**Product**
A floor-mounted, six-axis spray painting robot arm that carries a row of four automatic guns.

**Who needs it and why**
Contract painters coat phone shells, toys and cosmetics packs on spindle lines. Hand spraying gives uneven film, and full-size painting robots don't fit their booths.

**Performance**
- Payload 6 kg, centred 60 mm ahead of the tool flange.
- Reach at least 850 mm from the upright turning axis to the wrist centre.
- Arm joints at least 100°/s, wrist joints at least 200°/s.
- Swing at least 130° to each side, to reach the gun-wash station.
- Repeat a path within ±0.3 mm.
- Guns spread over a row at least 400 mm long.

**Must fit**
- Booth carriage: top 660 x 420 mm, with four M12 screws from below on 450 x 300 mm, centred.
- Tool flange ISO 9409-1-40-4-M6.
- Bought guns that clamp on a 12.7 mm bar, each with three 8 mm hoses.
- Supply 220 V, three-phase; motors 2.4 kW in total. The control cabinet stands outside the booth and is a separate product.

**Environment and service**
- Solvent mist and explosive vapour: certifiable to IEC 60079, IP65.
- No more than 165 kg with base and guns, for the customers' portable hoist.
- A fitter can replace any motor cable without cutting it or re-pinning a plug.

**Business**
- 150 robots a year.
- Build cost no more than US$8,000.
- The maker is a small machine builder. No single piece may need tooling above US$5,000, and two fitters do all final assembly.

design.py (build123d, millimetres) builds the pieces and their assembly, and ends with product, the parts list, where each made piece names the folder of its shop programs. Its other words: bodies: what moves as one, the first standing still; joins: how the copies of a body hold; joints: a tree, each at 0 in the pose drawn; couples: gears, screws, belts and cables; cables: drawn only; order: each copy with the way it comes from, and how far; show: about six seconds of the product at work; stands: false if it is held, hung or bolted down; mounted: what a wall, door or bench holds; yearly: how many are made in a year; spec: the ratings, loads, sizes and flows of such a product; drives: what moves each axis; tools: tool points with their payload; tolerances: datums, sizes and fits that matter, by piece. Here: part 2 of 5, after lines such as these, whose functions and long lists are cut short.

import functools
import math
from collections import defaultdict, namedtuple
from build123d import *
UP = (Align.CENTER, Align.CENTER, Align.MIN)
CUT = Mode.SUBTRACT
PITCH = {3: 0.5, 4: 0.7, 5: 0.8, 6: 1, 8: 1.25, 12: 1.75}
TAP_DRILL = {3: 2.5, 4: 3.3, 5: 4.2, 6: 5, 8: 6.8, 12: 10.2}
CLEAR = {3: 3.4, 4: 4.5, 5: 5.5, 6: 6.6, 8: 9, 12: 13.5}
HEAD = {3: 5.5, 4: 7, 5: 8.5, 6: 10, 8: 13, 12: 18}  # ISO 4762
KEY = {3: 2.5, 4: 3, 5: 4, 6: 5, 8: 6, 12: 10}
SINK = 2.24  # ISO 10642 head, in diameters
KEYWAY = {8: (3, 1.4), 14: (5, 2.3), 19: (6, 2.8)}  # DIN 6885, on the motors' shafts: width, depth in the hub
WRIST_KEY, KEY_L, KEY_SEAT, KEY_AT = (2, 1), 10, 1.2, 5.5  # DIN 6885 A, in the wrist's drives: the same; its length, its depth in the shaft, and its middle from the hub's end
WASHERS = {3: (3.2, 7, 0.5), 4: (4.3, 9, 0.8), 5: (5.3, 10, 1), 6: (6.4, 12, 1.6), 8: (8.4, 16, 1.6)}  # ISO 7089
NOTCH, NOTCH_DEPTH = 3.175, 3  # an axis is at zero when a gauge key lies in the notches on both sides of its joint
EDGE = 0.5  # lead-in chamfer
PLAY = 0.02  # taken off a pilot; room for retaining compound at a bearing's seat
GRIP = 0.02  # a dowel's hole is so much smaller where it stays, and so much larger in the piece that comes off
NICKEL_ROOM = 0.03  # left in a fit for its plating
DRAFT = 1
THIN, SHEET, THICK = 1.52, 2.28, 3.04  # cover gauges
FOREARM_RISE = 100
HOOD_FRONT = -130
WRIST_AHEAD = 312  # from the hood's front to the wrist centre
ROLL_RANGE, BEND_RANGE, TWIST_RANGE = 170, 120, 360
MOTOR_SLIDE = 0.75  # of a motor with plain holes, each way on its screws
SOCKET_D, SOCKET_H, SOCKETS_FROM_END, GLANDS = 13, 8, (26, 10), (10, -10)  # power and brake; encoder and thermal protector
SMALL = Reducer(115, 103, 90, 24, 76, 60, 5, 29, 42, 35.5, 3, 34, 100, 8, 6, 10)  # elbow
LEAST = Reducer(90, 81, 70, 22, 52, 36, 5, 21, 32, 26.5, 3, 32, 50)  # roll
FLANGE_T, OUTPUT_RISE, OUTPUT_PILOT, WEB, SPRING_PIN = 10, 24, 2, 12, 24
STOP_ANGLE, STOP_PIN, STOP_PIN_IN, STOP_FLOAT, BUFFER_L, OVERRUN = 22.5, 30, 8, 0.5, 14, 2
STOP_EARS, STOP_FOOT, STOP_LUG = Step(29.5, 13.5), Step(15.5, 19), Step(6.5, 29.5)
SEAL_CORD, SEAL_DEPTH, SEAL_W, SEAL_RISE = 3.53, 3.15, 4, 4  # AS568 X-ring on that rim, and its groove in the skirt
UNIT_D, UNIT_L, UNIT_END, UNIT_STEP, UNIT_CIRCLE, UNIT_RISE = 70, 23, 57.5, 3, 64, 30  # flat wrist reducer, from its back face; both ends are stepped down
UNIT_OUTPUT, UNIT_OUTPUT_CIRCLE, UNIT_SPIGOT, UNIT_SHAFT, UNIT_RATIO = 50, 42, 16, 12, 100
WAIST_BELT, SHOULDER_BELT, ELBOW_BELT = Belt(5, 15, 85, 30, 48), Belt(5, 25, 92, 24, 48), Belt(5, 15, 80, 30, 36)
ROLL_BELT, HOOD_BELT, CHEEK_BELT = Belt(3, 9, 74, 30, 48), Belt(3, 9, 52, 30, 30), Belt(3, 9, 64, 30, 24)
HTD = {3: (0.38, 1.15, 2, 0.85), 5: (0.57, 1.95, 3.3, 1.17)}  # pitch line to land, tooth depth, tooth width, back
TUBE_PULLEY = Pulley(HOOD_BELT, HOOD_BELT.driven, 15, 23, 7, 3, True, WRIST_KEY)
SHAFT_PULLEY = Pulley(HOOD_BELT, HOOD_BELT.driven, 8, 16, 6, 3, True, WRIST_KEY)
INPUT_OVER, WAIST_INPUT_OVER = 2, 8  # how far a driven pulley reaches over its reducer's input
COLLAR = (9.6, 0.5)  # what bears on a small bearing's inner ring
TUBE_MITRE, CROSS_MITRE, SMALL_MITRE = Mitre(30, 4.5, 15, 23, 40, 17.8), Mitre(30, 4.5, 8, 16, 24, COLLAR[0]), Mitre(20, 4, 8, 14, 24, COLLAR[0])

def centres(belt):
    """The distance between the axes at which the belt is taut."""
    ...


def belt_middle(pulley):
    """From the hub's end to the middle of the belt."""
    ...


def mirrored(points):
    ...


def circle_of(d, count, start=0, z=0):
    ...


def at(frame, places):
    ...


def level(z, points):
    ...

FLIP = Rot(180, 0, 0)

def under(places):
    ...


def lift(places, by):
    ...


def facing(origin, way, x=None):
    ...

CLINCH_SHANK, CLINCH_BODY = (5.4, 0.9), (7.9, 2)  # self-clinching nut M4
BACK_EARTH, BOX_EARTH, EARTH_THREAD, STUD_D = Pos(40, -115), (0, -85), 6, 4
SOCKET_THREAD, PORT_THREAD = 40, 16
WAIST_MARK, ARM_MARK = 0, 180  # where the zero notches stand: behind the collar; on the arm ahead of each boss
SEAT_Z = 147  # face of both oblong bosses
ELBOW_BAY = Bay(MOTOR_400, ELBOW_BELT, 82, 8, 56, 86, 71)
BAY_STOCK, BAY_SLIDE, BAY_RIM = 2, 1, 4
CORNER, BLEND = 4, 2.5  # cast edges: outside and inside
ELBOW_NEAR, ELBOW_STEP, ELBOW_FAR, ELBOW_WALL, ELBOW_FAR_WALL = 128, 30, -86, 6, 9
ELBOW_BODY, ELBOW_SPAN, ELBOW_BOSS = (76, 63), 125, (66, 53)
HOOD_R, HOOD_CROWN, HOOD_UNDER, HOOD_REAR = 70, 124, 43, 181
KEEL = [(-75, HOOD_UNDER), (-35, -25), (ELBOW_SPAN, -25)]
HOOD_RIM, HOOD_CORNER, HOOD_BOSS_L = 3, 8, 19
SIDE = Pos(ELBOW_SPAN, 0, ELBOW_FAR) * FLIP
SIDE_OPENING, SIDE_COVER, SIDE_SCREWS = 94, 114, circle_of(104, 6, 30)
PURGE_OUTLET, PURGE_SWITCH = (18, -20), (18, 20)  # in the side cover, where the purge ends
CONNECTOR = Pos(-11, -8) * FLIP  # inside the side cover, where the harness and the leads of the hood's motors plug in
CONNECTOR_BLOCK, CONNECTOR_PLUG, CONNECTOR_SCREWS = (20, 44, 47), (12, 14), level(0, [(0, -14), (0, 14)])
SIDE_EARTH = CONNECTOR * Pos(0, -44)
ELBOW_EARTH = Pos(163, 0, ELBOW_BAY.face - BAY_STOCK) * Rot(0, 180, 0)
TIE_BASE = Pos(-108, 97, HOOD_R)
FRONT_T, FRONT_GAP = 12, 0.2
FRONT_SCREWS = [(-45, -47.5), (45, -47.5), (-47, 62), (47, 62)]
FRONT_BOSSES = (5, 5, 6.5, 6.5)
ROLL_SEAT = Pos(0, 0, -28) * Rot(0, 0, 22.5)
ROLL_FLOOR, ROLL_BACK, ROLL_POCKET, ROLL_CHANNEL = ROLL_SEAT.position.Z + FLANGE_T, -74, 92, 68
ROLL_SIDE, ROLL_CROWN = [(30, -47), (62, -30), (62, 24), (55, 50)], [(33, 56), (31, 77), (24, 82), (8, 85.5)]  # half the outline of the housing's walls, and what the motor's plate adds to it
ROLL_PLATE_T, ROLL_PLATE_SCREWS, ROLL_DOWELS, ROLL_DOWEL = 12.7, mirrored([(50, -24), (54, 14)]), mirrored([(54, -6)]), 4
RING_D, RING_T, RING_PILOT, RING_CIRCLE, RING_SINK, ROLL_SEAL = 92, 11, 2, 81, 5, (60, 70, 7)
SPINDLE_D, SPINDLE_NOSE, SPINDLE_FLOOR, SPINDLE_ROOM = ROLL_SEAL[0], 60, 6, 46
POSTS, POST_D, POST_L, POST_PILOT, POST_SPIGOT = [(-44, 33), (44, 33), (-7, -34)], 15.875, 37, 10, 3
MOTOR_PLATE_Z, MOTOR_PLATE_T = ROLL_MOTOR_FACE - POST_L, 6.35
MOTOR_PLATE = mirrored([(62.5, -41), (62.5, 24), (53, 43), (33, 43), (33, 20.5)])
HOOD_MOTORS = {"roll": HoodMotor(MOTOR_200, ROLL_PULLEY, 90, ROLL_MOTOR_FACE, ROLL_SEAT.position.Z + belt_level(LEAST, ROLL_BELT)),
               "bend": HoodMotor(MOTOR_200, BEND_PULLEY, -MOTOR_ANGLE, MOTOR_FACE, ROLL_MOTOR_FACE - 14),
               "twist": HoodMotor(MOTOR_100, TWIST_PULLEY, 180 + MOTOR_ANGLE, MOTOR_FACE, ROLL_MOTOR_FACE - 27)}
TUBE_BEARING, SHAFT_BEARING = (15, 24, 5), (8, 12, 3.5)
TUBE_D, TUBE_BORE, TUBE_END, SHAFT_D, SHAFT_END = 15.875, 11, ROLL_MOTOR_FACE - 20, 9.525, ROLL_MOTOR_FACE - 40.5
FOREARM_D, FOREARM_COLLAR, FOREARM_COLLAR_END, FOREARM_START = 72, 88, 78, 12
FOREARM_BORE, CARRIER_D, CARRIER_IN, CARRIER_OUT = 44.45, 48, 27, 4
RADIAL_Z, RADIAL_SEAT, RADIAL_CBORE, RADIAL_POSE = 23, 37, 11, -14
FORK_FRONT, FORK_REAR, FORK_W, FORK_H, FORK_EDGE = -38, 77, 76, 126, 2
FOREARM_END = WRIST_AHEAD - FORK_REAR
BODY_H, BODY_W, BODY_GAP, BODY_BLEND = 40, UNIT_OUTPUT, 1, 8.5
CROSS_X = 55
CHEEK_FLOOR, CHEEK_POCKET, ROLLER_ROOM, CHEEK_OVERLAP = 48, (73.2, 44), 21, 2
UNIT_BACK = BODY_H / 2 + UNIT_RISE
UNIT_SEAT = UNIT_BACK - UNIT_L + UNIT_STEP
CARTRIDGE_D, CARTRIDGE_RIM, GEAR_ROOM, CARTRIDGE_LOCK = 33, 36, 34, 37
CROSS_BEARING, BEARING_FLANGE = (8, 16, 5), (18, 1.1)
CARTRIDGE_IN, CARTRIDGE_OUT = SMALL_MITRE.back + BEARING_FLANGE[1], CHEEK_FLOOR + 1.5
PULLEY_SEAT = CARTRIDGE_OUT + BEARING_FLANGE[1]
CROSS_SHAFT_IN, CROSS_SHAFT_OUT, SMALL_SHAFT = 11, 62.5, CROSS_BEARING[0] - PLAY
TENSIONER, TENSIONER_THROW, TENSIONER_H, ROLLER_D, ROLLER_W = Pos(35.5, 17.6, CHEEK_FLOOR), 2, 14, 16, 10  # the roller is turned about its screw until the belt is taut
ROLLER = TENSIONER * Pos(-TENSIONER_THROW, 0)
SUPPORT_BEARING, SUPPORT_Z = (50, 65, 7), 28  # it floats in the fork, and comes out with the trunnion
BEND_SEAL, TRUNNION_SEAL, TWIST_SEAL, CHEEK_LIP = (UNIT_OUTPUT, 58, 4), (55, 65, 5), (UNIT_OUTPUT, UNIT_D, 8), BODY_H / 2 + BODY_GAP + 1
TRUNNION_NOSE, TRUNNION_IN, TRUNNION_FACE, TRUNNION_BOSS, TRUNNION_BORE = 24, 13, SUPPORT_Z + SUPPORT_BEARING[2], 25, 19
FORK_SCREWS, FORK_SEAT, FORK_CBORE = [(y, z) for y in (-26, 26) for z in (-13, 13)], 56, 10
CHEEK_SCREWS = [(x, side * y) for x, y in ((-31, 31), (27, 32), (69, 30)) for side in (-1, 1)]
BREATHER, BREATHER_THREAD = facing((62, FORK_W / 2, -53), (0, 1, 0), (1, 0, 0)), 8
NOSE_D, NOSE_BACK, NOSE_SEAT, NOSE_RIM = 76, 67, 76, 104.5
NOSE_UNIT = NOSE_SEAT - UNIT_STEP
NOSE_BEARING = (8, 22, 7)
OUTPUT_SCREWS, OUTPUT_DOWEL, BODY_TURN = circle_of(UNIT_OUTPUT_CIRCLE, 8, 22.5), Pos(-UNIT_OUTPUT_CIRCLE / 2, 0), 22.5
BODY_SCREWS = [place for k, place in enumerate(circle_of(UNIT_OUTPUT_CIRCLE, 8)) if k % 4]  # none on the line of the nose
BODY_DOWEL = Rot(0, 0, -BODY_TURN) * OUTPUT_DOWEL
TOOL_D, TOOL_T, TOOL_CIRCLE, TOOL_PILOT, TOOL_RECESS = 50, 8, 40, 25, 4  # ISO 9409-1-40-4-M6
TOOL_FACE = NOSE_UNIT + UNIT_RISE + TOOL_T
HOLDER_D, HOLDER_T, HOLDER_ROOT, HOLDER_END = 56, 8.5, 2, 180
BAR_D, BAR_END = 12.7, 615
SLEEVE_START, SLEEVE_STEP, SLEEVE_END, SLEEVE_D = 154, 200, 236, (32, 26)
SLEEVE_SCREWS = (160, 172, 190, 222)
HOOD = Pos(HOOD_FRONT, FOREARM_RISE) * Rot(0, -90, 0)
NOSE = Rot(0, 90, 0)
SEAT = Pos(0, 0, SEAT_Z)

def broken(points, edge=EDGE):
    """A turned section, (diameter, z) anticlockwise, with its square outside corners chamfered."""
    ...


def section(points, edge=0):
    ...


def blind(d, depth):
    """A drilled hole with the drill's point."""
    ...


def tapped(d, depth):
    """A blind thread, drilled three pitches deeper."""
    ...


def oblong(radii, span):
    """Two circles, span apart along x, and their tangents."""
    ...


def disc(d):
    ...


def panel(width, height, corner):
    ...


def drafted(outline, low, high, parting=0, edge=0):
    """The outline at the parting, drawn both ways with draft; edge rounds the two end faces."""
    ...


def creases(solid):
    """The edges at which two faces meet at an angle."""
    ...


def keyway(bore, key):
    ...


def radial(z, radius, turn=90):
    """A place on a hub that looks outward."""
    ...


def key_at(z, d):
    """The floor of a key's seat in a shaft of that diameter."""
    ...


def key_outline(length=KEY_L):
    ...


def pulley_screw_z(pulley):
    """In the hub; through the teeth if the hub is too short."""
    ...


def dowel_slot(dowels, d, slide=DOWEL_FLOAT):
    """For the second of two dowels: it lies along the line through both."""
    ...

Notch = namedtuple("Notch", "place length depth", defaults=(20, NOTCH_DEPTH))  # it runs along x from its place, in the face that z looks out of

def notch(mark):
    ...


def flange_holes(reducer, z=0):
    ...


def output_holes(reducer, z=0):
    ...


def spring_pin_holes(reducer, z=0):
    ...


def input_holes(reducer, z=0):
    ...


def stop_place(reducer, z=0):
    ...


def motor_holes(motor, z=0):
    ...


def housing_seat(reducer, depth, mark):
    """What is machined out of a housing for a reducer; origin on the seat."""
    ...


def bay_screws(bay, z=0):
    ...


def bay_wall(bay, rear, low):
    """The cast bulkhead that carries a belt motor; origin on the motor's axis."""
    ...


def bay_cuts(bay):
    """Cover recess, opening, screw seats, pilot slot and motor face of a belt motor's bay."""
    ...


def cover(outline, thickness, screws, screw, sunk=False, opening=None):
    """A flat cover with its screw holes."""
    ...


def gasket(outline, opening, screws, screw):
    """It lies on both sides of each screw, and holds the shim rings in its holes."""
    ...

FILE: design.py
# ================================================================ elbow
def hood_outline(inset=0, floor=HOOD_UNDER, corner=0):
    """The hood seen from the front, about the forearm's axis."""
    r, crown, low = HOOD_R - inset, HOOD_CROWN - FOREARM_RISE, floor + inset - FOREARM_RISE
    with BuildSketch() as shape:
        with BuildLine():
            ThreePointArc((r, crown), (0, crown + r), (-r, crown))
            Polyline((-r, crown), (-r, low), (r, low), (r, crown))
        make_face()
        if corner:
            fillet(shape.vertices().group_by(Axis.Y)[0], corner)
    return shape.sketch


def hood_block(inset, front):
    """The hood's round-topped body, with draft on its underside and ends."""
    with BuildSketch() as side:
        Polygon((front, HOOD_UNDER + inset), *[(x + 0.6 * inset, y + inset) for x, y in KEEL], (HOOD_REAR - inset, 0), (HOOD_REAR - inset, 250), (front, 250), align=None)
    with BuildPart() as hood:
        extrude(HOOD * Pos(0, 0, 100) * hood_outline(inset, floor=-50), amount=-500)
        add(drafted(side.sketch, -HOOD_R - 5, HOOD_R + 5), mode=Mode.INTERSECT)
        fillet([edge for edge in creases(hood.part) if edge.bounding_box().max.X > front + 3 and abs((edge % 0.5).Z) < 0.9], BLEND)
    return hood.part


def elbow_body(inset, far):
    """The belt case on the arm's side, and the barrel round the motor, which stands out on the other."""
    with BuildPart() as body:
        add(drafted(oblong([r - inset for r in ELBOW_BODY], ELBOW_SPAN), -1, ELBOW_NEAR - inset))
        fillet(body.faces().sort_by(Axis.Z)[-1].edges(), CORNER)
        split(bisect_by=Plane.XY.offset(ELBOW_STEP + inset))
        with Locations((ELBOW_SPAN, 0)):
            add(drafted(disc(2 * (ELBOW_BODY[1] - inset) - 0.6), far, ELBOW_STEP + 20, edge=CORNER))
    return body.part


@functools.cache
def elbow_skin(stock=0):
    with BuildPart() as skin:
        add(elbow_body(0, ELBOW_FAR))
        if stock:
            extrude(SIDE * disc(SIDE_COVER), amount=stock, taper=DRAFT)
        extrude(Pos(0, 0, ELBOW_NEAR) * oblong(ELBOW_BOSS, centres(ELBOW_BELT)), amount=SEAT_Z + stock - ELBOW_NEAR, taper=DRAFT)
        fillet(skin.faces().filter_by_position(Axis.Z, ELBOW_NEAR - 0.1, ELBOW_NEAR + 0.1)[0].inner_wires()[0].edges(), BLEND)
        add(hood_block(0, HOOD_FRONT - 2 * BAY_STOCK))
    return skin.part


@functools.cache
def elbow_room():
    """The core: both rooms, less the motor's bulkhead and the front plate's bosses, and the far side's opening."""
    with BuildPart() as room:
        add(elbow_body(ELBOW_WALL, ELBOW_FAR + ELBOW_FAR_WALL))
        add(hood_block(ELBOW_WALL, HOOD_FRONT - 40))
        extrude(SIDE * Pos(0, 0, -20) * disc(SIDE_OPENING), amount=45)
        with Locations((centres(ELBOW_BELT), 0)):
            add(bay_wall(ELBOW_BAY, 80, -80), mode=CUT)
        fillet(room.edges(Select.NEW).filter_by(Plane.XY), BLEND)
        for (x, y), r in zip(FRONT_SCREWS, FRONT_BOSSES):
            with Locations(HOOD * Pos(x, y, -FRONT_T - HOOD_BOSS_L)):
                Cylinder(r, HOOD_BOSS_L + BAY_STOCK, align=UP, mode=CUT)
    return room.part


def make_elbow():
    with BuildPart() as housing:
        add(elbow_skin())
        add(elbow_room(), mode=CUT)
        with Locations(HOOD):
            Box(200, 200, 20, align=UP, mode=CUT)
        extrude(HOOD * hood_outline(HOOD_RIM, corner=HOOD_CORNER), amount=-FRONT_T, mode=CUT)
        with Locations(*at(HOOD, level(-FRONT_T, FRONT_SCREWS))):
            add(tapped(5, 14.5), mode=CUT)
        with Locations(SEAT):
            add(housing_seat(SMALL, SEAT_Z - ELBOW_NEAR + ELBOW_WALL, ARM_MARK), mode=CUT)
        with Locations((centres(ELBOW_BELT), 0)):
            add(bay_cuts(ELBOW_BAY), mode=CUT)
        with Locations(*at(SIDE, SIDE_SCREWS)):
            Hole(1.5, ELBOW_FAR_WALL + 1)
        with Locations(ELBOW_EARTH):
            add(tapped(4, EARTH_THREAD), mode=CUT)
        with Locations(TIE_BASE):
            Hole(2, ELBOW_WALL + 1)
    return housing.part


def make_elbow_motor_cover():
    return cover(disc(ELBOW_BAY.cover), THICK, bay_screws(ELBOW_BAY), 3, sunk=True)


def make_elbow_motor_gasket():
    return gasket(disc(ELBOW_BAY.cover), disc(ELBOW_BAY.opening), bay_screws(ELBOW_BAY), 3)


def make_elbow_side_cover():
    with BuildPart() as plate:
        add(cover(disc(SIDE_COVER), THICK, SIDE_SCREWS, 3))
        with Locations(PURGE_OUTLET, PURGE_SWITCH):
            Hole((PORT_THREAD + 0.5) / 2)
        with Locations(*at(CONNECTOR, CONNECTOR_SCREWS)):
            Hole(CLEAR[4] / 2)
        with Locations(SIDE_EARTH):
            Hole(STUD_D / 2)
    return plate.part


def make_elbow_side_gasket():
    return gasket(disc(SIDE_COVER), disc(SIDE_OPENING), SIDE_SCREWS, 3)


# ================================================================ roll unit and forearm
TUBE_NECK, TUBE_SEAT = TUBE_BEARING[0] - PLAY, TUBE_BEARING[1] + PLAY
RING_SCREWS, RING_CBORE, RING_THREAD = circle_of(RING_CIRCLE, 4, 45), 7.5, 7.5
RADIAL_SCREWS = [radial(RADIAL_Z, RADIAL_SEAT, RADIAL_POSE + 90 * k) for k in range(4)]
ROLL_THREADS, ROLL_THREAD, WALL_THREAD, ROLL_DOWEL_IN = under(at(ROLL_SEAT, flange_holes(LEAST, FLANGE_T))), 11.5, 15, 10
ROLL_MARK = RADIAL_POSE + 180  # on the far side
RING_NOTCH = Notch(Rot(0, 0, ROLL_MARK) * Pos(FOREARM_COLLAR / 2 - NOTCH_DEPTH, 0, RING_T), 10)
FOREARM_NOTCH = Notch(radial(FOREARM_START + 4, FOREARM_COLLAR / 2, ROLL_MARK), 10)


def front_outline():
    return hood_outline(HOOD_RIM + FRONT_GAP, corner=HOOD_CORNER)


def rounded_polygon(points, corner):
    with BuildSketch() as shape:
        Polygon(*points, align=None)
        fillet(shape.vertices(), corner)
    return shape.sketch


def walls_outline():
    return rounded_polygon(mirrored(ROLL_SIDE), 6)


def make_roll_housing():
    with BuildPart() as housing:
        extrude(front_outline(), amount=-FRONT_T)
        extrude(walls_outline(), amount=ROLL_BACK)
        with Locations((0, 0, ROLL_BACK)):
            Box(ROLL_CHANNEL, 200, ROLL_FLOOR - ROLL_BACK, align=UP, mode=CUT)
            Cylinder(ROLL_POCKET / 2, ROLL_FLOOR - ROLL_BACK, align=UP, mode=CUT)
        Hole(LEAST.body / 2)
        with Locations(*FRONT_SCREWS):
            Hole(CLEAR[5] / 2)
        with Locations(*RING_SCREWS):
            add(tapped(4, RING_THREAD), mode=CUT)
        with Locations(*ROLL_THREADS):
            add(tapped(LEAST.screw, ROLL_THREAD), mode=CUT)
        with Locations(*under(level(ROLL_BACK, ROLL_PLATE_SCREWS))):
            add(tapped(5, WALL_THREAD), mode=CUT)
        with Locations(*under(level(ROLL_BACK, ROLL_DOWELS))):
            add(blind(ROLL_DOWEL - GRIP, ROLL_DOWEL_IN + 2), mode=CUT)
    return housing.part


SEAL_RING = [(SPINDLE_D + 2, -RING_PILOT), (LEAST.body - PLAY, -RING_PILOT), (LEAST.body - PLAY, 0), (RING_D, 0), (RING_D, RING_T), (ROLL_SEAL[1], RING_T),
             (ROLL_SEAL[1], RING_T - ROLL_SEAL[2]), (SPINDLE_D + 2, RING_T - ROLL_SEAL[2])]
SPINDLE_SEAT = ROLL_SEAT.position.Z + OUTPUT_RISE
SPINDLE = [(LEAST.output + PLAY, SPINDLE_SEAT - OUTPUT_PILOT), (SPINDLE_D, SPINDLE_SEAT - OUTPUT_PILOT), (SPINDLE_D, SPINDLE_NOSE), (SPINDLE_ROOM, SPINDLE_NOSE), (SPINDLE_ROOM, SPINDLE_FLOOR),
           (LEAST.bore, SPINDLE_FLOOR), (LEAST.bore, SPINDLE_SEAT), (LEAST.output + PLAY, SPINDLE_SEAT)]
POST = [(CLEAR[5], -POST_SPIGOT), (POST_PILOT - PLAY, -POST_SPIGOT), (POST_PILOT - PLAY, 0), (POST_D, 0), (POST_D, POST_L), (POST_PILOT - PLAY, POST_L), (POST_PILOT - PLAY, POST_L + POST_SPIGOT),
        (CLEAR[5], POST_L + POST_SPIGOT)]
FOREARM_TUBE = [(SPINDLE_D + PLAY, FOREARM_START), (FOREARM_COLLAR, FOREARM_START), (FOREARM_COLLAR, FOREARM_COLLAR_END - 3), (FOREARM_COLLAR - 6, FOREARM_COLLAR_END), (FOREARM_D, FOREARM_COLLAR_END),
                (FOREARM_D, FOREARM_END), (CARRIER_D, FOREARM_END), (CARRIER_D, FOREARM_END - CARRIER_IN), (FOREARM_BORE, FOREARM_END - CARRIER_IN), (FOREARM_BORE, SPINDLE_NOSE), (SPINDLE_D + PLAY, SPINDLE_NOSE)]
APEX = WRIST_AHEAD - CROSS_X  # of the mitre gears, along the forearm
TUBE_FRONT, TUBE_SHOULDER = APEX - SMALL_MITRE.back, APEX - TUBE_MITRE.back - TUBE_BEARING[2]
CARRIER = [(LEAST.bore, FOREARM_END - CARRIER_IN), (CARRIER_D - PLAY, FOREARM_END - CARRIER_IN), (CARRIER_D - PLAY, FOREARM_END + CARRIER_OUT), (TUBE_SEAT, FOREARM_END + CARRIER_OUT),
           (TUBE_SEAT, TUBE_SHOULDER), (LEAST.bore, TUBE_SHOULDER)]
# Tube and inner shaft are each located by the ball bearing behind their gear, which takes its thrust. Both slide in their rear bearings.
FLOAT, SHAFT_SEAT = 1, SHAFT_BEARING[1] + PLAY
TUBE_JOURNAL, SHAFT_SHOULDER, REAR_SEAT = ROLL_BACK + FLOAT, TUBE_FRONT - SHAFT_BEARING[2], TUBE_END + 2 * SHAFT_BEARING[2]
MIDDLE_TUBE = [(SHAFT_SEAT, TUBE_END), (TUBE_NECK, TUBE_END), (TUBE_NECK, TUBE_JOURNAL), (TUBE_D, TUBE_JOURNAL), (TUBE_D, TUBE_SHOULDER), (TUBE_NECK, TUBE_SHOULDER), (TUBE_NECK, TUBE_FRONT),
               (SHAFT_SEAT, TUBE_FRONT), (SHAFT_SEAT, SHAFT_SHOULDER), (TUBE_BORE, SHAFT_SHOULDER), (TUBE_BORE, REAR_SEAT), (SHAFT_SEAT, REAR_SEAT)]
INNER_SHAFT = [(0, SHAFT_END), (SMALL_SHAFT, SHAFT_END), (SMALL_SHAFT, REAR_SEAT + FLOAT), (SHAFT_D, REAR_SEAT + FLOAT), (SHAFT_D, SHAFT_SHOULDER), (SMALL_SHAFT, SHAFT_SHOULDER),
               (SMALL_SHAFT, APEX - CROSS_SHAFT_IN), (0, APEX - CROSS_SHAFT_IN)]
TUBE_HUB, SHAFT_HUB = HOOD_MOTORS["bend"].belt_z + belt_middle(TUBE_PULLEY), HOOD_MOTORS["twist"].belt_z - belt_middle(SHAFT_PULLEY)  # where the two pulleys' hubs end
TUBE_KEYS = [key_at(z, TUBE_NECK) for z in (TUBE_HUB - KEY_AT, APEX - TUBE_MITRE.back + KEY_AT)]
SHAFT_KEYS = [key_at(z, SMALL_SHAFT) for z in (SHAFT_HUB + KEY_AT, APEX - SMALL_MITRE.back + KEY_AT)]


def turned(points, keys=()):
    with BuildPart() as piece:
        revolve(section(points, EDGE), Axis.Z)
        for seat in keys:
            extrude(seat * key_outline(), amount=2 * KEY_SEAT, mode=CUT)
    return piece.part


def make_seal_ring():
    with BuildPart() as ring:
        revolve(section(SEAL_RING, EDGE), Axis.Z)
        with Locations(*lift(RING_SCREWS, RING_T)):
            CounterBoreHole(CLEAR[4] / 2, RING_CBORE / 2, RING_SINK)
        add(notch(RING_NOTCH), mode=CUT)
    return ring.part


def make_roll_spindle():  # ground and hard-chromed where the seal runs and the booth reaches it
    with BuildPart() as spindle:
        revolve(section(SPINDLE, EDGE), Axis.Z)
        with Locations(*output_holes(LEAST)):
            Hole(CLEAR[LEAST.screw] / 2)
        with Locations(*RADIAL_SCREWS):
            Hole(3, RADIAL_SEAT - SPINDLE_ROOM / 2 + 2)
    return spindle.part


def make_motor_post():
    return turned(POST)


def motor_axis(drive):
    return circle_of(2 * centres(drive.pulley.belt), 1, drive.turn)[0]


def motor_threads(drive):
    return at(motor_axis(drive), motor_holes(drive.motor))


def sliding_pilot(drive):
    """A motor of the hood slides in it, away from the roll axis, to tighten its belt."""
    with BuildSketch() as slot:
        with Locations(motor_axis(drive)):
            SlotCenterToCenter(2 * MOTOR_SLIDE, drive.motor.pilot + 0.1, drive.turn)
    return slot.sketch


def roll_plate_outline():
    return rounded_polygon(mirrored(ROLL_SIDE + ROLL_CROWN), 6)


def make_roll_motor_plate():
    drive = HOOD_MOTORS["roll"]
    with BuildPart() as plate:
        extrude(roll_plate_outline(), amount=-ROLL_PLATE_T)
        CounterBoreHole(LEAST.bore / 2, TUBE_SEAT / 2, TUBE_BEARING[2])
        extrude(sliding_pilot(drive), amount=-ROLL_PLATE_T, mode=CUT)
        with Locations(*motor_threads(drive)):
            Hole(drive.motor.screw / 2)
        with Locations(*ROLL_PLATE_SCREWS):
            Hole(CLEAR[5] / 2)
        with Locations(*ROLL_DOWELS):
            Hole((ROLL_DOWEL + GRIP) / 2)
        with Locations(*under(level(-ROLL_PLATE_T, POSTS))):
            CounterBoreHole(2.5, POST_PILOT / 2, POST_SPIGOT + 0.2)
    return plate.part


WRIST_MOTORS = [HOOD_MOTORS[joint] for joint in ("bend", "twist")]


def motor_plate_outline():
    with BuildSketch() as shape:
        add(rounded_polygon(MOTOR_PLATE, 4))
        Circle(SHAFT_PULLEY.hub / 2 + 2, mode=CUT)
    return shape.sketch


def make_motor_plate():
    with BuildPart() as plate:
        extrude(motor_plate_outline(), amount=-MOTOR_PLATE_T)
        for drive in WRIST_MOTORS:
            extrude(sliding_pilot(drive), amount=-MOTOR_PLATE_T, mode=CUT)
            with Locations(*motor_threads(drive)):
                Hole(drive.motor.screw / 2)
        with Locations(*POSTS):
            CounterBoreHole(CLEAR[5] / 2, POST_PILOT / 2, POST_SPIGOT + 0.2)
    return plate.part


FORK_THREADS = level(FOREARM_END, FORK_SCREWS)


def make_forearm():
    with BuildPart() as tube:
        revolve(section(FOREARM_TUBE, EDGE), Axis.Z)
        with Locations(*lift(RADIAL_SCREWS, FOREARM_COLLAR / 2 - RADIAL_SEAT)):
            CounterBoreHole(CLEAR[6] / 2, RADIAL_CBORE / 2, FOREARM_COLLAR / 2 - RADIAL_SEAT, 20)
        with Locations(*FORK_THREADS):
            add(tapped(5, 16), mode=CUT)
        add(notch(FOREARM_NOTCH), mode=CUT)
    return tube.part


def make_bearing_carrier():
    return turned(CARRIER)


def make_middle_tube():
    return turned(MIDDLE_TUBE, TUBE_KEYS)


def make_inner_shaft():
    return turned(INNER_SHAFT, SHAFT_KEYS)


# ================================================================ wrist
UNIT_SCREWS = circle_of(UNIT_CIRCLE, 8, 22.5)
FORK_BOLTS = [facing((FORK_SEAT, y, z), (-1, 0, 0), (0, 1, 0)) for y, z in FORK_SCREWS]
FORK_BACK = facing((FORK_REAR, 0, 0), (1, 0, 0), (0, 1, 0))
FLANK = BODY_W / 2 + BODY_GAP  # from the bend axis to each flank of the slot's root
CHEEKS = (Location(), FLIP)
CHEEK_BORES = ([(UNIT_D, UNIT_SEAT), (BEND_SEAL[1], CHEEK_LIP), (BEND_SEAL[0] + 2, BODY_H / 2)], [(SUPPORT_BEARING[1] + PLAY, CHEEK_LIP), (TRUNNION_SEAL[0] + 2, BODY_H / 2)])  # diameter and floor of each step
CARTRIDGE_SCREWS = [facing((CROSS_X, FORK_W / 2, side * CARTRIDGE_LOCK), (0, 1, 0)) for side in (1, -1)]  # on the far side
UNIT_THREAD, TENSIONER_THREAD = UNIT_SEAT - BODY_H / 2 - BODY_GAP, 8
FORK_NOTCH = Notch(facing((FORK_FRONT, 0, -SUPPORT_Z), (-1, 0, 0), (0, 0, 1)), 12)
BODY_NOTCH = Notch(Pos(-FORK_FRONT - 4, 0, -BODY_H / 2) * FLIP, 14)
NOSE_NOTCH, TOOL_NOTCH = Notch(facing((NOSE_RIM - 7, NOSE_D / 2, 0), (0, 1, 0), (1, 0, 0)), 12, 1), Notch(radial(TOOL_T + 2, TOOL_D / 2), 7, 1)


def fork_outline():
    with BuildSketch() as shape:
        with Locations(((FORK_FRONT + FORK_REAR) / 2, 0)):
            RectangleRounded(FORK_REAR - FORK_FRONT, FORK_W, FORK_EDGE)
    return shape.sketch

def belt_room(inset=0):
    with BuildSketch() as room:
        RectangleRounded(CHEEK_POCKET[0] - inset, CHEEK_POCKET[1] - 2 * inset, CARTRIDGE_RIM / 2 - inset, align=(Align.MIN, Align.CENTER))
        Circle(UNIT_D / 2 - inset)
    return room.sketch


def cheek_pocket(inset=0):
    with BuildSketch() as pocket:
        add(belt_room(inset))
        with Locations((TENSIONER.position.X, TENSIONER.position.Y)):
            Circle(ROLLER_ROOM / 2)
    return pocket.sketch


def make_wrist_fork():
    with BuildPart() as fork:
        extrude(fork_outline(), amount=FORK_H / 2, both=True)
        for side in (-1, 1):  # the slot in which the wrist body swings
            with Locations(Rot(0, 0, side * (270 - BEND_RANGE)) * Pos(-FLANK, 0)):
                Box(150, 250, BODY_H + 2 * BODY_GAP, align=(Align.MIN, Align.CENTER, Align.CENTER), mode=CUT)
        for cheek, bores in zip(CHEEKS, CHEEK_BORES):
            extrude(cheek * Pos(0, 0, CHEEK_FLOOR) * cheek_pocket(), amount=FORK_H / 2 - CHEEK_FLOOR, mode=CUT)
            for d, floor in bores:
                with Locations(cheek * Pos(0, 0, floor)):
                    Cylinder(d / 2, CHEEK_FLOOR - floor, align=UP, mode=CUT)
            with Locations(*at(cheek, level(FORK_H / 2, CHEEK_SCREWS))):
                add(tapped(3, 7), mode=CUT)
            with Locations(cheek * TENSIONER):
                add(tapped(3, TENSIONER_THREAD), mode=CUT)
        with Locations((CROSS_X, 0)):
            Hole(CARTRIDGE_D / 2)
        with Locations(*lift(UNIT_SCREWS, UNIT_SEAT - UNIT_THREAD)):
            Cylinder(1.5, UNIT_THREAD, align=UP, mode=CUT)
        with Locations(FORK_BACK):
            CounterBoreHole(GEAR_ROOM / 2, CARRIER_D / 2, CARRIER_OUT, FORK_REAR - CROSS_X)
        with Locations(*FORK_BOLTS):
            Hole(CLEAR[5] / 2, FORK_REAR - FORK_SEAT)
            Cylinder(FORK_CBORE / 2, 30, align=UP, mode=CUT)
        with Locations(*CARTRIDGE_SCREWS):
            Hole(2.5, FORK_W / 2 - 10)
        with Locations(BREATHER):
            CounterBoreHole(TAP_DRILL[5] / 2, 2.5, BREATHER_THREAD, FORK_W / 2 - 10)
        add(notch(FORK_NOTCH), mode=CUT)
    return fork.part


def make_cheek_cover():
    return cover(fork_outline(), SHEET, level(0, CHEEK_SCREWS), 3)


def make_cheek_gasket():  # stuck to its cover, and wider than the fork's rim, which presses into it
    return gasket(fork_outline(), cheek_pocket(CHEEK_OVERLAP), CHEEK_SCREWS, 3)


def body_outline():
    with BuildSketch() as shape:
        Circle(BODY_W / 2)
        Rectangle(NOSE_BACK, BODY_W, align=(Align.MIN, Align.CENTER))
        with Locations((NOSE_BACK, 0)):
            Rectangle(1, 2 * NOSE_D, align=(Align.MIN, Align.CENTER))
        fillet([v for v in shape.vertices() if abs(abs(v.Y) - BODY_W / 2) < 0.01 and v.X > 1], BODY_BLEND)
        with Locations((NOSE_BACK, 0)):
            Rectangle(1, 2 * NOSE_D, align=(Align.MIN, Align.CENTER), mode=CUT)
    return shape.sketch


NOSE_BORE, NOSE_RECESS = NOSE_BEARING[1] + PLAY, (UNIT_END + 0.5, UNIT_STEP + 0.3)
SPIGOT_BORE = UNIT_SPIGOT + PLAY  # H7, on the spigot of a wrist reducer's output
GEAR_HEAD = 12  # room for the mitre gears beyond the wrist centre


def make_wrist_body():
    with BuildPart() as body:
        extrude(body_outline(), amount=BODY_H / 2, both=True)
        with Locations(NOSE * Pos(0, 0, NOSE_BACK)):
            Cylinder(NOSE_D / 2, NOSE_RIM - NOSE_BACK, align=UP)
        with Locations(NOSE * Pos(0, 0, NOSE_RIM)):
            CounterBoreHole(NOSE_BORE / 2, UNIT_D / 2, NOSE_RIM - NOSE_SEAT, NOSE_RIM)
            Hole(NOSE_RECESS[0] / 2, NOSE_RIM - NOSE_SEAT + NOSE_RECESS[1])
        with Locations(*at(NOSE, lift(UNIT_SCREWS, NOSE_SEAT))):
            Hole(1.5, NOSE_SEAT - NOSE_BACK + 3.5)
        with Locations((0, 0, -BODY_H / 2)):
            Hole(TRUNNION_NOSE / 2, BODY_H / 2 + GEAR_HEAD)
        Hole(SPIGOT_BORE / 2)
        with Locations(BODY_DOWEL * Pos(0, 0, BODY_H / 2)):
            add(blind(4 - GRIP, 7), mode=CUT)
        with Locations(*BODY_SCREWS):
            Hole(CLEAR[4] / 2)
        add([notch(BODY_NOTCH), notch(NOSE_NOTCH)], mode=CUT)
    return body.part


CROSS_SEAT = CROSS_BEARING[1] + PLAY
CARTRIDGE = [(CROSS_SEAT, CARTRIDGE_IN), (CARTRIDGE_D - PLAY, CARTRIDGE_IN), (CARTRIDGE_D - PLAY, CHEEK_FLOOR), (CARTRIDGE_RIM, CHEEK_FLOOR), (CARTRIDGE_RIM, CARTRIDGE_OUT), (CROSS_SEAT, CARTRIDGE_OUT)]
TRUNNION = [(TRUNNION_BORE, TRUNNION_IN), (TRUNNION_NOSE - PLAY, TRUNNION_IN), (TRUNNION_NOSE - PLAY, BODY_H / 2), (TRUNNION_SEAL[0], BODY_H / 2), (TRUNNION_SEAL[0], SUPPORT_Z), (SUPPORT_BEARING[0] - PLAY, SUPPORT_Z),
            (SUPPORT_BEARING[0] - PLAY, TRUNNION_FACE), (TRUNNION_BOSS, TRUNNION_FACE), (TRUNNION_BOSS, CARTRIDGE_OUT), (CROSS_SEAT, CARTRIDGE_OUT), (CROSS_SEAT, CARTRIDGE_IN), (TRUNNION_BORE, CARTRIDGE_IN)]
MITRE_KEY = key_at(SMALL_MITRE.back - KEY_AT, SMALL_SHAFT)
CROSS_SHAFT = [(0, CROSS_SHAFT_IN), (SMALL_SHAFT, CROSS_SHAFT_IN), (SMALL_SHAFT, CROSS_SHAFT_OUT), (0, CROSS_SHAFT_OUT)]
CROSS_KEYS = [MITRE_KEY, key_at(PULLEY_SEAT + KEY_AT, SMALL_SHAFT)]
NOSE_SHAFT_D, NOSE_SHAFT_END, UNIT_KEY = 15, NOSE_UNIT - 1, key_at(UNIT_BACK - PULLEY_SEAT - KEY_AT, CROSS_BEARING[0])
NOSE_SHAFT = [(0, CROSS_SHAFT_IN), (SMALL_SHAFT, CROSS_SHAFT_IN), (SMALL_SHAFT, SMALL_MITRE.back + NOSE_BEARING[2]),
              (12, SMALL_MITRE.back + NOSE_BEARING[2]), (12, 34), (NOSE_SHAFT_D, 35.5), (NOSE_SHAFT_D, NOSE_SHAFT_END), (0, NOSE_SHAFT_END)]
NOSE_SHAFT_SCREW = radial(NOSE_UNIT + UNIT_KEY.position.Z, NOSE_SHAFT_D / 2)
NOSE_SLOT, NOSE_SLOT_L = radial(NOSE_SHAFT_END, CROSS_BEARING[0] / 2 - EDGE, 0), KEY_L + 1  # through the wall of its socket, for the reducer's key
TOOL_FLANGE = [(SPIGOT_BORE, 0), (TOOL_D, 0), (TOOL_D, TOOL_T), (TOOL_PILOT, TOOL_T), (TOOL_PILOT, TOOL_T - TOOL_RECESS), (SPIGOT_BORE, TOOL_T - TOOL_RECESS)]
TOOL_SCREWS, TOOL_DOWEL, TOOL_SINK, TOOL_CBORE = circle_of(TOOL_CIRCLE, 4, 45), Pos(TOOL_CIRCLE / 2, 0), 4.2, 8  # DIN 974
HOLDER_PILOT = TOOL_PILOT - PLAY - NICKEL_ROOM
BAR_HOLDER = [(0, -3), (HOLDER_PILOT, -3), (HOLDER_PILOT, 0), (HOLDER_D, 0), (HOLDER_D, HOLDER_T), (BAR_D + 2 * HOLDER_ROOT, HOLDER_T), (BAR_D, HOLDER_T + HOLDER_ROOT),
              (BAR_D, HOLDER_END - TOOL_FACE), (3.45, HOLDER_END - TOOL_FACE), (0, HOLDER_END - TOOL_FACE - 3)]
BAR_SLEEVE = [(BAR_D + 0.03, SLEEVE_START), (SLEEVE_D[0], SLEEVE_START), (SLEEVE_D[0], SLEEVE_STEP), (SLEEVE_D[1], SLEEVE_STEP + 6), (SLEEVE_D[1], SLEEVE_END), (BAR_D + 0.03, SLEEVE_END)]
GUN_BAR = [(0, 0), (BAR_D, 0), (BAR_D, BAR_END - HOLDER_END), (0, BAR_END - HOLDER_END)]
BAR_SCREWS = [radial(z, SLEEVE_D[0] / 2, -90) for z in SLEEVE_SCREWS]


def make_bearing_cartridge():
    return turned(CARTRIDGE)


def make_cross_shaft():
    return turned(CROSS_SHAFT, CROSS_KEYS)


def make_wrist_trunnion():  # hard-anodised for the seal that runs on it
    with BuildPart() as trunnion:
        revolve(section(TRUNNION, EDGE), Axis.Z)
        with Locations(*BODY_SCREWS):
            Hole(CLEAR[4] / 2, TRUNNION_FACE + 1)
    return trunnion.part


def make_nose_shaft():
    with BuildPart() as shaft:
        add(turned(NOSE_SHAFT, [MITRE_KEY]))
        with Locations((0, 0, NOSE_SHAFT_END)):
            add(blind(CROSS_BEARING[0], UNIT_SHAFT + 2), mode=CUT)
        extrude(NOSE_SLOT * key_outline(2 * NOSE_SLOT_L), amount=NOSE_SHAFT_D / 2, mode=CUT)
        with Locations(NOSE_SHAFT_SCREW * Pos(0, 0, -NOSE_SHAFT_D / 2)):
            Cylinder(1.5, NOSE_SHAFT_D, align=UP, mode=CUT)
    return shaft.part


def make_tool_flange():
    with BuildPart() as flange:
        revolve(section(TOOL_FLANGE, EDGE), Axis.Z)
        with BuildSketch(Plane.XY.offset(TOOL_T - TOOL_SINK)):  # the screws' recesses reach the rim, and so are open to its side
            with PolarLocations((UNIT_OUTPUT_CIRCLE + TOOL_CBORE) / 2, 8, 22.5):
                SlotCenterToCenter(TOOL_CBORE, TOOL_CBORE)
        extrude(amount=TOOL_SINK, mode=CUT)
        with Locations(*OUTPUT_SCREWS):
            Hole(CLEAR[4] / 2)
        with Locations(*TOOL_SCREWS):
            Hole(3)
        with Locations(TOOL_DOWEL):
            Hole((6 - GRIP) / 2)
        with Locations(OUTPUT_DOWEL):
            Hole((4 - GRIP) / 2)
        add(notch(TOOL_NOTCH), mode=CUT)
    return flange.part


def holder_slot():  # the pilot centres the holder; the dowel only clocks it, and so stands in a slot that points at the axis
    dowel = TOOL_DOWEL.position
    return dowel_slot([(0, 0), (dowel.X, dowel.Y)], 6 + NICKEL_ROOM)


def make_bar_holder():
    with BuildPart() as holder:
        revolve(section(BAR_HOLDER, EDGE), Axis.Z)
        with Locations(*lift(TOOL_SCREWS, HOLDER_T)):
            CounterSinkHole(CLEAR[6] / 2, SINK * 3, HOLDER_T, 90)
        extrude(holder_slot(), amount=HOLDER_T, mode=CUT)
    return holder.part


def make_bar_sleeve():
    with BuildPart() as coupling:
        revolve(section(BAR_SLEEVE, EDGE), Axis.Z)
        with Locations(*BAR_SCREWS):
            Hole(3, SLEEVE_D[0] / 2)
    return coupling.part


def make_gun_bar():
    return turned(GUN_BAR)


# ================================================================ standard parts
def socket(screw, top, key, depth):
    with BuildPart() as part:
        add(screw)
        with BuildSketch(Plane.XY.offset(top)):
            RegularPolygon(key / 2, 6, major_radius=False)
        extrude(amount=-depth, mode=CUT)
    return part.part


def revolved(points):
    with BuildPart() as part:
        revolve(section(points), Axis.Z)
    return part.part


def shank(d, length):
    return [(0, -length), (d - 1.2 * PITCH[d], -length), (d, 0.6 * PITCH[d] - length)]


def make_cap_screw(d, length):  # ISO 4762
    return socket(revolved(shank(d, length) + [(d, 0), (HEAD[d], 0), (HEAD[d], 0.9 * d), (HEAD[d] - 0.2 * d, d), (0, d)]), d, KEY[d], 0.55 * d)


def make_low_screw(d, length):  # DIN 7984
    return socket(revolved(shank(d, length) + [(d, 0), (HEAD[d], 0), (HEAD[d], 0.55 * d), (HEAD[d] - 0.15 * d, 0.625 * d), (0, 0.625 * d)]), 0.625 * d, 0.625 * d, 0.45 * d)


def make_button_screw(d, length):  # ISO 7380
    return socket(revolved(shank(d, length) + [(d, 0), (1.9 * d, 0), (1.9 * d, 0.08 * d), (1.6 * d, 0.3 * d), (0.8 * d, 0.55 * d), (0, 0.55 * d)]), 0.55 * d, KEY[d] * 0.8, 0.35 * d)


def make_sunk_screw(d, length):  # ISO 10642
    return socket(revolved(shank(d, length) + [(d, (1 - SINK) * d / 2), (SINK * d, 0), (0, 0)]), 0, KEY[d] * 0.8, 0.37 * d)


def make_set_screw(d, length):  # ISO 4026
    return socket(revolved(shank(d, length) + [(d, 0), (0, 0)]), 0, d / 2, 0.45 * d)


def make_dowel(d, length):  # ISO 2338
    return revolved(broken([(0, 0), (d, 0), (d, length), (0, length)], d / 10))


def make_hard_dowel(d, length):  # ISO 8734
    return revolved([(0, 0), (0.89 * d, 0), (d, d / 5), (d, length - d / 20), (0.9 * d, length), (0, length)])


def make_spring_pin(d, wall):  # ISO 8752, as driven in
    with BuildPart() as pin:
        revolve(section([(d - 2 * wall, 0), (d - 0.6, 0), (d, 1.5), (d, SPRING_PIN - 1.5), (d - 0.6, SPRING_PIN), (d - 2 * wall, SPRING_PIN)]), Axis.Z)
        Box(d, 0.5, SPRING_PIN, align=(Align.MIN, Align.CENTER, Align.MIN), mode=CUT)
    return pin.part


def make_key():  # DIN 6885 A
    with BuildPart() as key:
        extrude(key_outline(), amount=WRIST_KEY[0])
    return key.part


def make_buffer(reducer):
    with BuildPart() as pad:
        extrude(panel(reducer.buffer, BUFFER_L, 2), amount=STOP_LUG.top - STOP_FOOT.top)
    return pad.part


def make_stud(d, length):  # self-clinching
    return revolved([(0, 0), (d, 0), (d, length - 0.6 * PITCH[d]), (d - 1.2 * PITCH[d], length), (0, length)])


def make_clinch_nut(d):
    (shank_d, shank_l), (body_d, body_l) = CLINCH_SHANK, CLINCH_BODY
    return revolved([(d, -shank_l), (shank_d, -shank_l), (shank_d, 0), (body_d, 0), (body_d, body_l), (d, body_l)])


def make_ring(bore, outside, width, edge=0):
    points = [(bore, 0), (outside, 0), (outside, width), (bore, width)]
    return revolved(broken(points, edge) if edge else points)


def make_nut(d, flats, height):
    with BuildPart() as nut:
        with BuildSketch():
            RegularPolygon(flats / 2, 6, major_radius=False)
            Circle(d / 2, mode=CUT)
        extrude(amount=height)
    return nut.part


RING_EDGE = 0.2


def race(bearing):
    return bearing[0] + 0.32 * (bearing[1] - bearing[0])


def make_inner_ring(bearing):
    return make_ring(bearing[0], race(bearing), bearing[2], RING_EDGE)


def make_outer_ring(bearing, flange=None):
    inside, outside, width = race(bearing) + 0.4, bearing[1], bearing[2]
    lip = [(flange[0], 0), (flange[0], flange[1]), (outside, flange[1])] if flange else [(outside, 0)]
    return revolved(broken([(inside, 0), *lip, (outside, width), (inside, width)], RING_EDGE))


def raceway(bearing, gap=0):
    """The outside of an inner ring, with its balls as a ridge"""
    bore, outside, width = bearing
    land, balls, side = race(bearing) + 2 * gap, (outside - bore) / 4, 0.3 * width - gap
    return [(land, 0), (land, side), (land + balls, side), (land + balls, width - side), (land, width - side), (land, width)]


def make_floating_inner_ring(bearing):  # of a bearing that has one ring free on its seat, which only the balls hold
    bore, _, width = bearing
    return revolved(broken([(bore, 0), *raceway(bearing), (bore, width)], RING_EDGE))


def make_floating_outer_ring(bearing, gap):
    _, outside, width = bearing
    return revolved(broken([(outside, 0), (outside, width), *raceway(bearing, gap)[::-1]], RING_EDGE))


def make_x_ring(reducer):
    """Its free section, in the middle of the groove that squeezes it."""
    lobe = SEAL_CORD / 5
    with BuildPart() as ring:
        with BuildSketch(Plane.XZ):
            with Locations(((reducer.flange + SEAL_DEPTH) / 2, 0)):
                Rectangle(3.7 * lobe, 3.7 * lobe)
                with GridLocations(3 * lobe, 3 * lobe, 2, 2):
                    Circle(lobe)
        revolve(axis=Axis.Z)
    return ring.part


def make_lip_seal(shaft, bore, width):
    gap = bore - shaft
    return revolved([(shaft + gap * a, width * b) for a, b in ((0.25, 0), (0.92, 0), (1, 0.08), (1, 0.92), (0.92, 1), (0.75, 1), (0.75, 0.3), (0.45, 0.3), (0.4, 0.95), (0.2, 0.95), (0, 0.72))])


# ================================================================ bought drives
def motor_flange(motor):
    return motor.side / 8


def rotor_section(motor, gap=0):
    """Shaft, rotor, brake disc and encoder disc; with a gap, the room in which they turn."""
    neck, end = motor.shaft + 3 + 2 * gap, -motor.length
    points = [(0, end + 6 - gap)]
    for share, low, high in ((0.45, end + 6, end + 8), (0.7, end + 24, end + 28), (0.5, end + 40, -12)):
        points += [(neck, low - gap), (share * motor.side + 2 * gap, low - gap), (share * motor.side + 2 * gap, high + gap), (neck, high + gap)]
    return points[:1] + points[2:] + [(neck, motor.spigot), (0, motor.spigot)]


def motor_sockets(motor):
    """Sockets on its side, or the glands of its leads on its back."""
    if motor.leads:
        return [Pos(x, 0, -motor.length - SOCKET_H) * FLIP for x in GLANDS]
    return [facing((-motor.side / 2 - SOCKET_H, 0, z - motor.length), (-1, 0, 0)) for z in SOCKETS_FROM_END]


def make_motor_case(motor):
    hole, head = (motor.screw + 2 * MOTOR_SLIDE, WASHERS[motor.screw][1] + 2 * MOTOR_SLIDE) if motor.plain else (motor.screw, HEAD[motor.screw])
    with BuildPart() as case:
        with BuildSketch():
            Rectangle(motor.side, motor.side)
            Circle(motor.corner / 2, mode=Mode.INTERSECT)
        extrude(amount=-motor.length)
        with Locations(*circle_of(motor.corner, 4, 45, -motor.length)):
            Cylinder((motor.corner - motor.circle + head) / 2, motor.length - motor_flange(motor), align=UP, mode=CUT)
        Cylinder(motor.pilot / 2, motor.spigot, align=UP)
        with Locations(*lift(motor_sockets(motor), -SOCKET_H)):
            Cylinder(SOCKET_D / 2, SOCKET_H, align=UP)
        with Locations(*motor_holes(motor)):
            Hole(hole / 2, motor_flange(motor))
        revolve(section(rotor_section(motor, 0.1)), Axis.Z, mode=CUT)
    return case.part


def make_motor_shaft(motor):
    width, depth = KEYWAY[motor.shaft]
    with BuildPart() as shaft:
        revolve(section(rotor_section(motor)), Axis.Z)
        revolve(section(broken([(0, 0), (motor.shaft, 0), (motor.shaft, motor.reach), (0, motor.reach)])), Axis.Z)
        with BuildSketch(Plane.YZ):  # DIN 6885 key
            with Locations((0, motor.reach - 12)):
                SlotOverall(20, width, rotation=90)
        extrude(amount=motor.shaft / 2 + depth - 0.2)
    return shaft.part


OUTPUT_THREAD, INPUT_THREAD = 15.5, 11


def make_reducer_housing(r):
    crank, bearing, top = r.input + 8.2, r.output + 8.2, OUTPUT_RISE - OUTPUT_PILOT - 1
    with BuildPart() as housing:
        revolve(section([(r.input + 0.2, -r.depth), (r.body - 1, -r.depth), (r.body, 0.5 - r.depth), (r.body, 0), (r.flange, 0), (r.flange, FLANGE_T - 1), (r.flange - 1, FLANGE_T), (r.body, FLANGE_T), (r.body, top),
                         (r.output + 0.2, top), (r.output + 0.2, 16.1), (bearing, 16.1), (bearing, 5.9), (crank, 5.9), (crank, -10.1), (r.input + 0.2, -10.1)]), Axis.Z)
        with Locations(*flange_holes(r, FLANGE_T)):
            Hole(CLEAR[r.screw] / 2, FLANGE_T)
        if r.pin:
            with Locations(stop_place(r, FLANGE_T)):
                Hole((r.pin + GRIP) / 2, FLANGE_T)
    return housing.part


def make_reducer_output(r):
    with BuildPart() as output:
        revolve(section([(r.bore, 6), (r.output + 8, 6), (r.output + 8, 16), (r.output, 16), (r.output, OUTPUT_RISE), (r.bore, OUTPUT_RISE)], EDGE), Axis.Z)
        with Locations(*output_holes(r, OUTPUT_RISE)):
            Hole(r.screw / 2, OUTPUT_THREAD)
        if r.spring_pin:
            with Locations(*spring_pin_holes(r, OUTPUT_RISE)):
                Hole(r.spring_pin / 2, SPRING_PIN - WEB + 1)
    return output.part


def make_reducer_input(r):
    with BuildPart() as shaft:
        revolve(section([(r.bore, -r.input_end), (r.input, -r.input_end), (r.input, -10), (r.input + 8, -10), (r.input + 8, 5.8), (r.bore, 5.8)], EDGE), Axis.Z)
        with Locations(*under(input_holes(r, -r.input_end))):
            Hole(r.input_screw / 2, INPUT_THREAD)
    return shaft.part


UNIT_WAVE, UNIT_RACE, UNIT_OUTPUT_THREAD = (48, 4, 13), (54, 21), 8  # inside it: the wave generator, the output's bearing


def make_unit_housing():
    (wave, back, front), (race, race_end), bore = UNIT_WAVE, UNIT_RACE, CROSS_BEARING[0] + 0.1
    with BuildPart() as housing:
        revolve(section([(bore, 0), (UNIT_END, 0), (UNIT_END, UNIT_STEP), (UNIT_D, UNIT_STEP), (UNIT_D, UNIT_L - UNIT_STEP), (UNIT_END, UNIT_L - UNIT_STEP), (UNIT_END, UNIT_L), (UNIT_OUTPUT + 0.2, UNIT_L),
                         (UNIT_OUTPUT + 0.2, race_end + 0.1), (race + 0.2, race_end + 0.1), (race + 0.2, front - 0.1), (wave + 0.2, front - 0.1), (wave + 0.2, back - 0.1), (bore, back - 0.1)]), Axis.Z)
        with Locations(*UNIT_SCREWS):
            Hole(CLEAR[3] / 2, UNIT_L)
    return housing.part


def make_unit_output():
    (_, _, front), (race, race_end) = UNIT_WAVE, UNIT_RACE
    with BuildPart() as output:
        revolve(section([(0, front), (race, front), (race, race_end), (UNIT_OUTPUT, race_end), (UNIT_OUTPUT, UNIT_RISE), (UNIT_SPIGOT, UNIT_RISE), (UNIT_SPIGOT, UNIT_RISE + 2), (0, UNIT_RISE + 2)], EDGE), Axis.Z)
        with Locations(*lift(OUTPUT_SCREWS, UNIT_RISE)):
            Hole(2, UNIT_OUTPUT_THREAD)
        with Locations(*lift([OUTPUT_DOWEL], UNIT_RISE)):
            Hole((4 + GRIP) / 2, 6)
    return output.part


def make_unit_input():
    wave, back, front = UNIT_WAVE
    with BuildPart() as shaft:
        add(turned([(0, -UNIT_SHAFT), (CROSS_BEARING[0], -UNIT_SHAFT), (CROSS_BEARING[0], back), (wave, back), (wave, front - 0.2), (0, front - 0.2)]))
        with Locations(UNIT_KEY):
            add(make_key())
    return shaft.part


ROLLER_FOOT, ROLLER_BORE = TENSIONER_H - ROLLER_W, 10


def roller_seat(gap=0):
    """The eccentric's journal, with the race that keeps the roller on it."""
    bore, race = ROLLER_BORE + 2 * gap, ROLLER_BORE + 2 + 2 * gap
    return [(bore, ROLLER_FOOT), (bore, ROLLER_FOOT + 3 - gap), (race, ROLLER_FOOT + 3 - gap), (race, TENSIONER_H - 3 + gap), (bore, TENSIONER_H - 3 + gap), (bore, TENSIONER_H)]


def make_tensioner_eccentric():
    """Origin on the roller's axis. A pin in the small hole turns it about its screw."""
    with BuildPart() as eccentric:
        revolve(section([(0, ROLLER_FOOT), *roller_seat(), (0, TENSIONER_H)]), Axis.Z)
        with Locations((TENSIONER_THROW, 0)):
            Cylinder(3.5, ROLLER_FOOT - 0.3, align=UP)
            Cylinder(2.9, ROLLER_FOOT, align=UP)
            Hole(CLEAR[3] / 2)
        with Locations((-2.8, 0, TENSIONER_H)):
            Hole(1, 4)
    return eccentric.part


def make_tensioner_roller():
    return revolved([(ROLLER_D, ROLLER_FOOT), (ROLLER_D, TENSIONER_H), *roller_seat(0.1)[::-1]])


def pitch_radius(belt, teeth):
    return teeth * belt.pitch / math.tau


def toward(angle):
    return Vector(math.cos(angle), math.sin(angle))


Run = namedtuple("Run", "start normal straight centre radius wrap")


@functools.cache
def belt_runs(belt):
    """Clockwise from the driven pulley at the origin: each straight run, and its wrap round the next wheel. A roller on the belt's back has a negative radius."""
    wheels = [(Vector(), pitch_radius(belt, belt.driven)), (Vector(CROSS_X if belt is CHEEK_BELT else centres(belt), 0), pitch_radius(belt, belt.driver))]
    if belt is CHEEK_BELT:
        wheels.insert(1, (Vector(ROLLER.position.X, ROLLER.position.Y), -ROLLER_D / 2 - HTD[belt.pitch][3]))
    pairs = list(zip(wheels, wheels[1:] + wheels[:1]))
    normals = [math.atan2(b.Y - a.Y, b.X - a.X) + math.acos((ra - rb) / (b - a).length) for (a, ra), (b, rb) in pairs]
    return [Run(a + toward(normal) * ra, normal, math.sqrt((b - a).length ** 2 - (ra - rb) ** 2), b, rb, abs(rb) * (math.copysign(1, rb) * (normal - after) % math.tau))
            for ((a, ra), (b, rb)), normal, after in zip(pairs, normals, normals[1:] + normals[:1])]


def on_wheel(run, along, out):
    return run.centre + toward(run.normal - along / run.radius) * (run.radius + out)


def on_belt(belt, along, out):
    """A point of the loop, so far along its pitch line and so far outside it."""
    for run in belt_runs(belt):
        if along < run.straight:
            return run.start + toward(run.normal) * out + toward(run.normal - math.pi / 2) * along
        if along < run.straight + run.wrap:
            return on_wheel(run, along - run.straight, out)
        along -= run.straight + run.wrap


def in_mesh(belt):
    """Places of the driven and the driving pulley, each turned so that its grooves take the belt's teeth."""
    runs, places = belt_runs(belt), []
    for k, teeth in ((-1, belt.driven), (-2, belt.driver)):
        tooth = (belt.pitch / 2 - runs[k].straight - sum(run.straight + run.wrap for run in runs[:k])) % belt.pitch
        places.append(Pos(runs[k].centre) * Rot(0, 0, math.degrees(runs[k].normal - tooth / runs[k].radius) % (360 / teeth)))
    return places


def make_belt(belt):
    land, depth, width, back = HTD[belt.pitch]
    tooth = ((-width / 2, -land), (-width / 4, -land - depth), (width / 4, -land - depth), (width / 2, -land))
    with BuildPart() as loop:
        with BuildSketch():
            with BuildLine():
                for run in belt_runs(belt):
                    Line(run.start + toward(run.normal) * back, on_wheel(run, 0, back))
                    ThreePointArc(*[on_wheel(run, share * run.wrap, back) for share in (0, 0.5, 1)])
            make_face()
            Polygon(*[on_belt(belt, (k + 0.5) * belt.pitch + along, out) for k in range(belt.teeth) for along, out in tooth][::-1], align=None, mode=CUT)
        extrude(amount=belt.width / 2, both=True)
    return loop.part


def grooved(belt, teeth):
    land, depth, width, _ = HTD[belt.pitch]
    r = pitch_radius(belt, teeth) - land
    groove = ((-width / 2 - 0.1, r), (-width / 4 - 0.1, r - depth - 0.1), (width / 4 + 0.1, r - depth - 0.1), (width / 2 + 0.1, r))
    with BuildSketch() as rim:
        Polygon(*[Vector(q, 0).rotate(Axis.Z, 360 * k / teeth + math.degrees(along / r)) for k in range(teeth) for along, q in groove], align=None)
    return rim.sketch


def pulley_screw(pulley):
    """The key carries the torque; the set screw beside it only keeps the pulley from sliding."""
    return radial(pulley_screw_z(pulley), pulley.hub / 2 if pulley.hub_length > pulley.screw else pitch_radius(pulley.belt, pulley.teeth) - HTD[pulley.belt.pitch][0])


def make_pulley(pulley, phase=0):
    """phase: how far its grooves are turned from its keyway."""
    face, foot = pulley.belt.width + 1, pulley.hub_length + 1
    with BuildPart() as wheel:
        extrude(Pos(0, 0, foot) * Rot(0, 0, phase) * grooved(pulley.belt, pulley.teeth), amount=face, dir=(0, 0, 1))
        with Locations((0, 0, COLLAR[1])):
            Cylinder(pulley.hub / 2, foot - COLLAR[1], align=UP)
        Cylinder((pulley.bore + COLLAR[0] - CROSS_BEARING[0]) / 2, COLLAR[1], align=UP)
        if pulley.flanged:
            with Locations((0, 0, foot - 1), (0, 0, foot + face)):
                Cylinder(pitch_radius(pulley.belt, pulley.teeth) + 0.9, 1, align=UP)
        Hole(pulley.bore / 2)
        extrude(keyway(pulley.bore, pulley.key), amount=foot + face + 1, mode=CUT)
        with Locations(pulley_screw(pulley)):
            Hole(pulley.screw / 2, pulley_screw(pulley).position.Y)
    return wheel.part


INPUT_WEB = {4: 8, 3: 6}  # of a driven pulley, by its screws


def make_input_pulley(belt, r, over=INPUT_OVER, flanged=False):
    """Bored for a reducer's input, whose end face is the origin."""
    length = belt.width + 2 * INPUT_OVER
    with BuildPart() as wheel:
        extrude(Pos(0, 0, over) * grooved(belt, belt.driven), amount=length, dir=(0, 0, -1))
        if flanged:
            with Locations((0, 0, over - 1), (0, 0, over - length)):
                Cylinder(pitch_radius(belt, belt.driven) + 0.9, 1, align=UP)
        Cylinder(r.input / 2, over, align=UP, mode=CUT)
        Hole(r.bore / 2)
        with Locations((0, 0, over - length)):
            Hole(r.input / 2 + 1, length - over - INPUT_WEB[r.input_screw])
        with Locations(*input_holes(r)):
            Hole(CLEAR[r.input_screw] / 2, belt.width)
    return wheel.part


def mitre_screw(mitre):
    return radial(mitre.back - KEY_AT, mitre.hub / 2)


def half_tooth(mitre):
    return Rot(0, 0, 180 / mitre.teeth)


TUBE_GEAR, SHAFT_GEAR = (facing((CROSS_X, 0, 0), (1, 0, 0), (0, 0, side)) * half_tooth(mitre) for side, mitre in ((1, TUBE_MITRE), (-1, SMALL_MITRE)))  # in the fork
DRIVER_HOLE = TUBE_GEAR.inverse() * SHAFT_GEAR * mitre_screw(SMALL_MITRE)  # through the tube's gear, to the screw of the gear that turns inside it
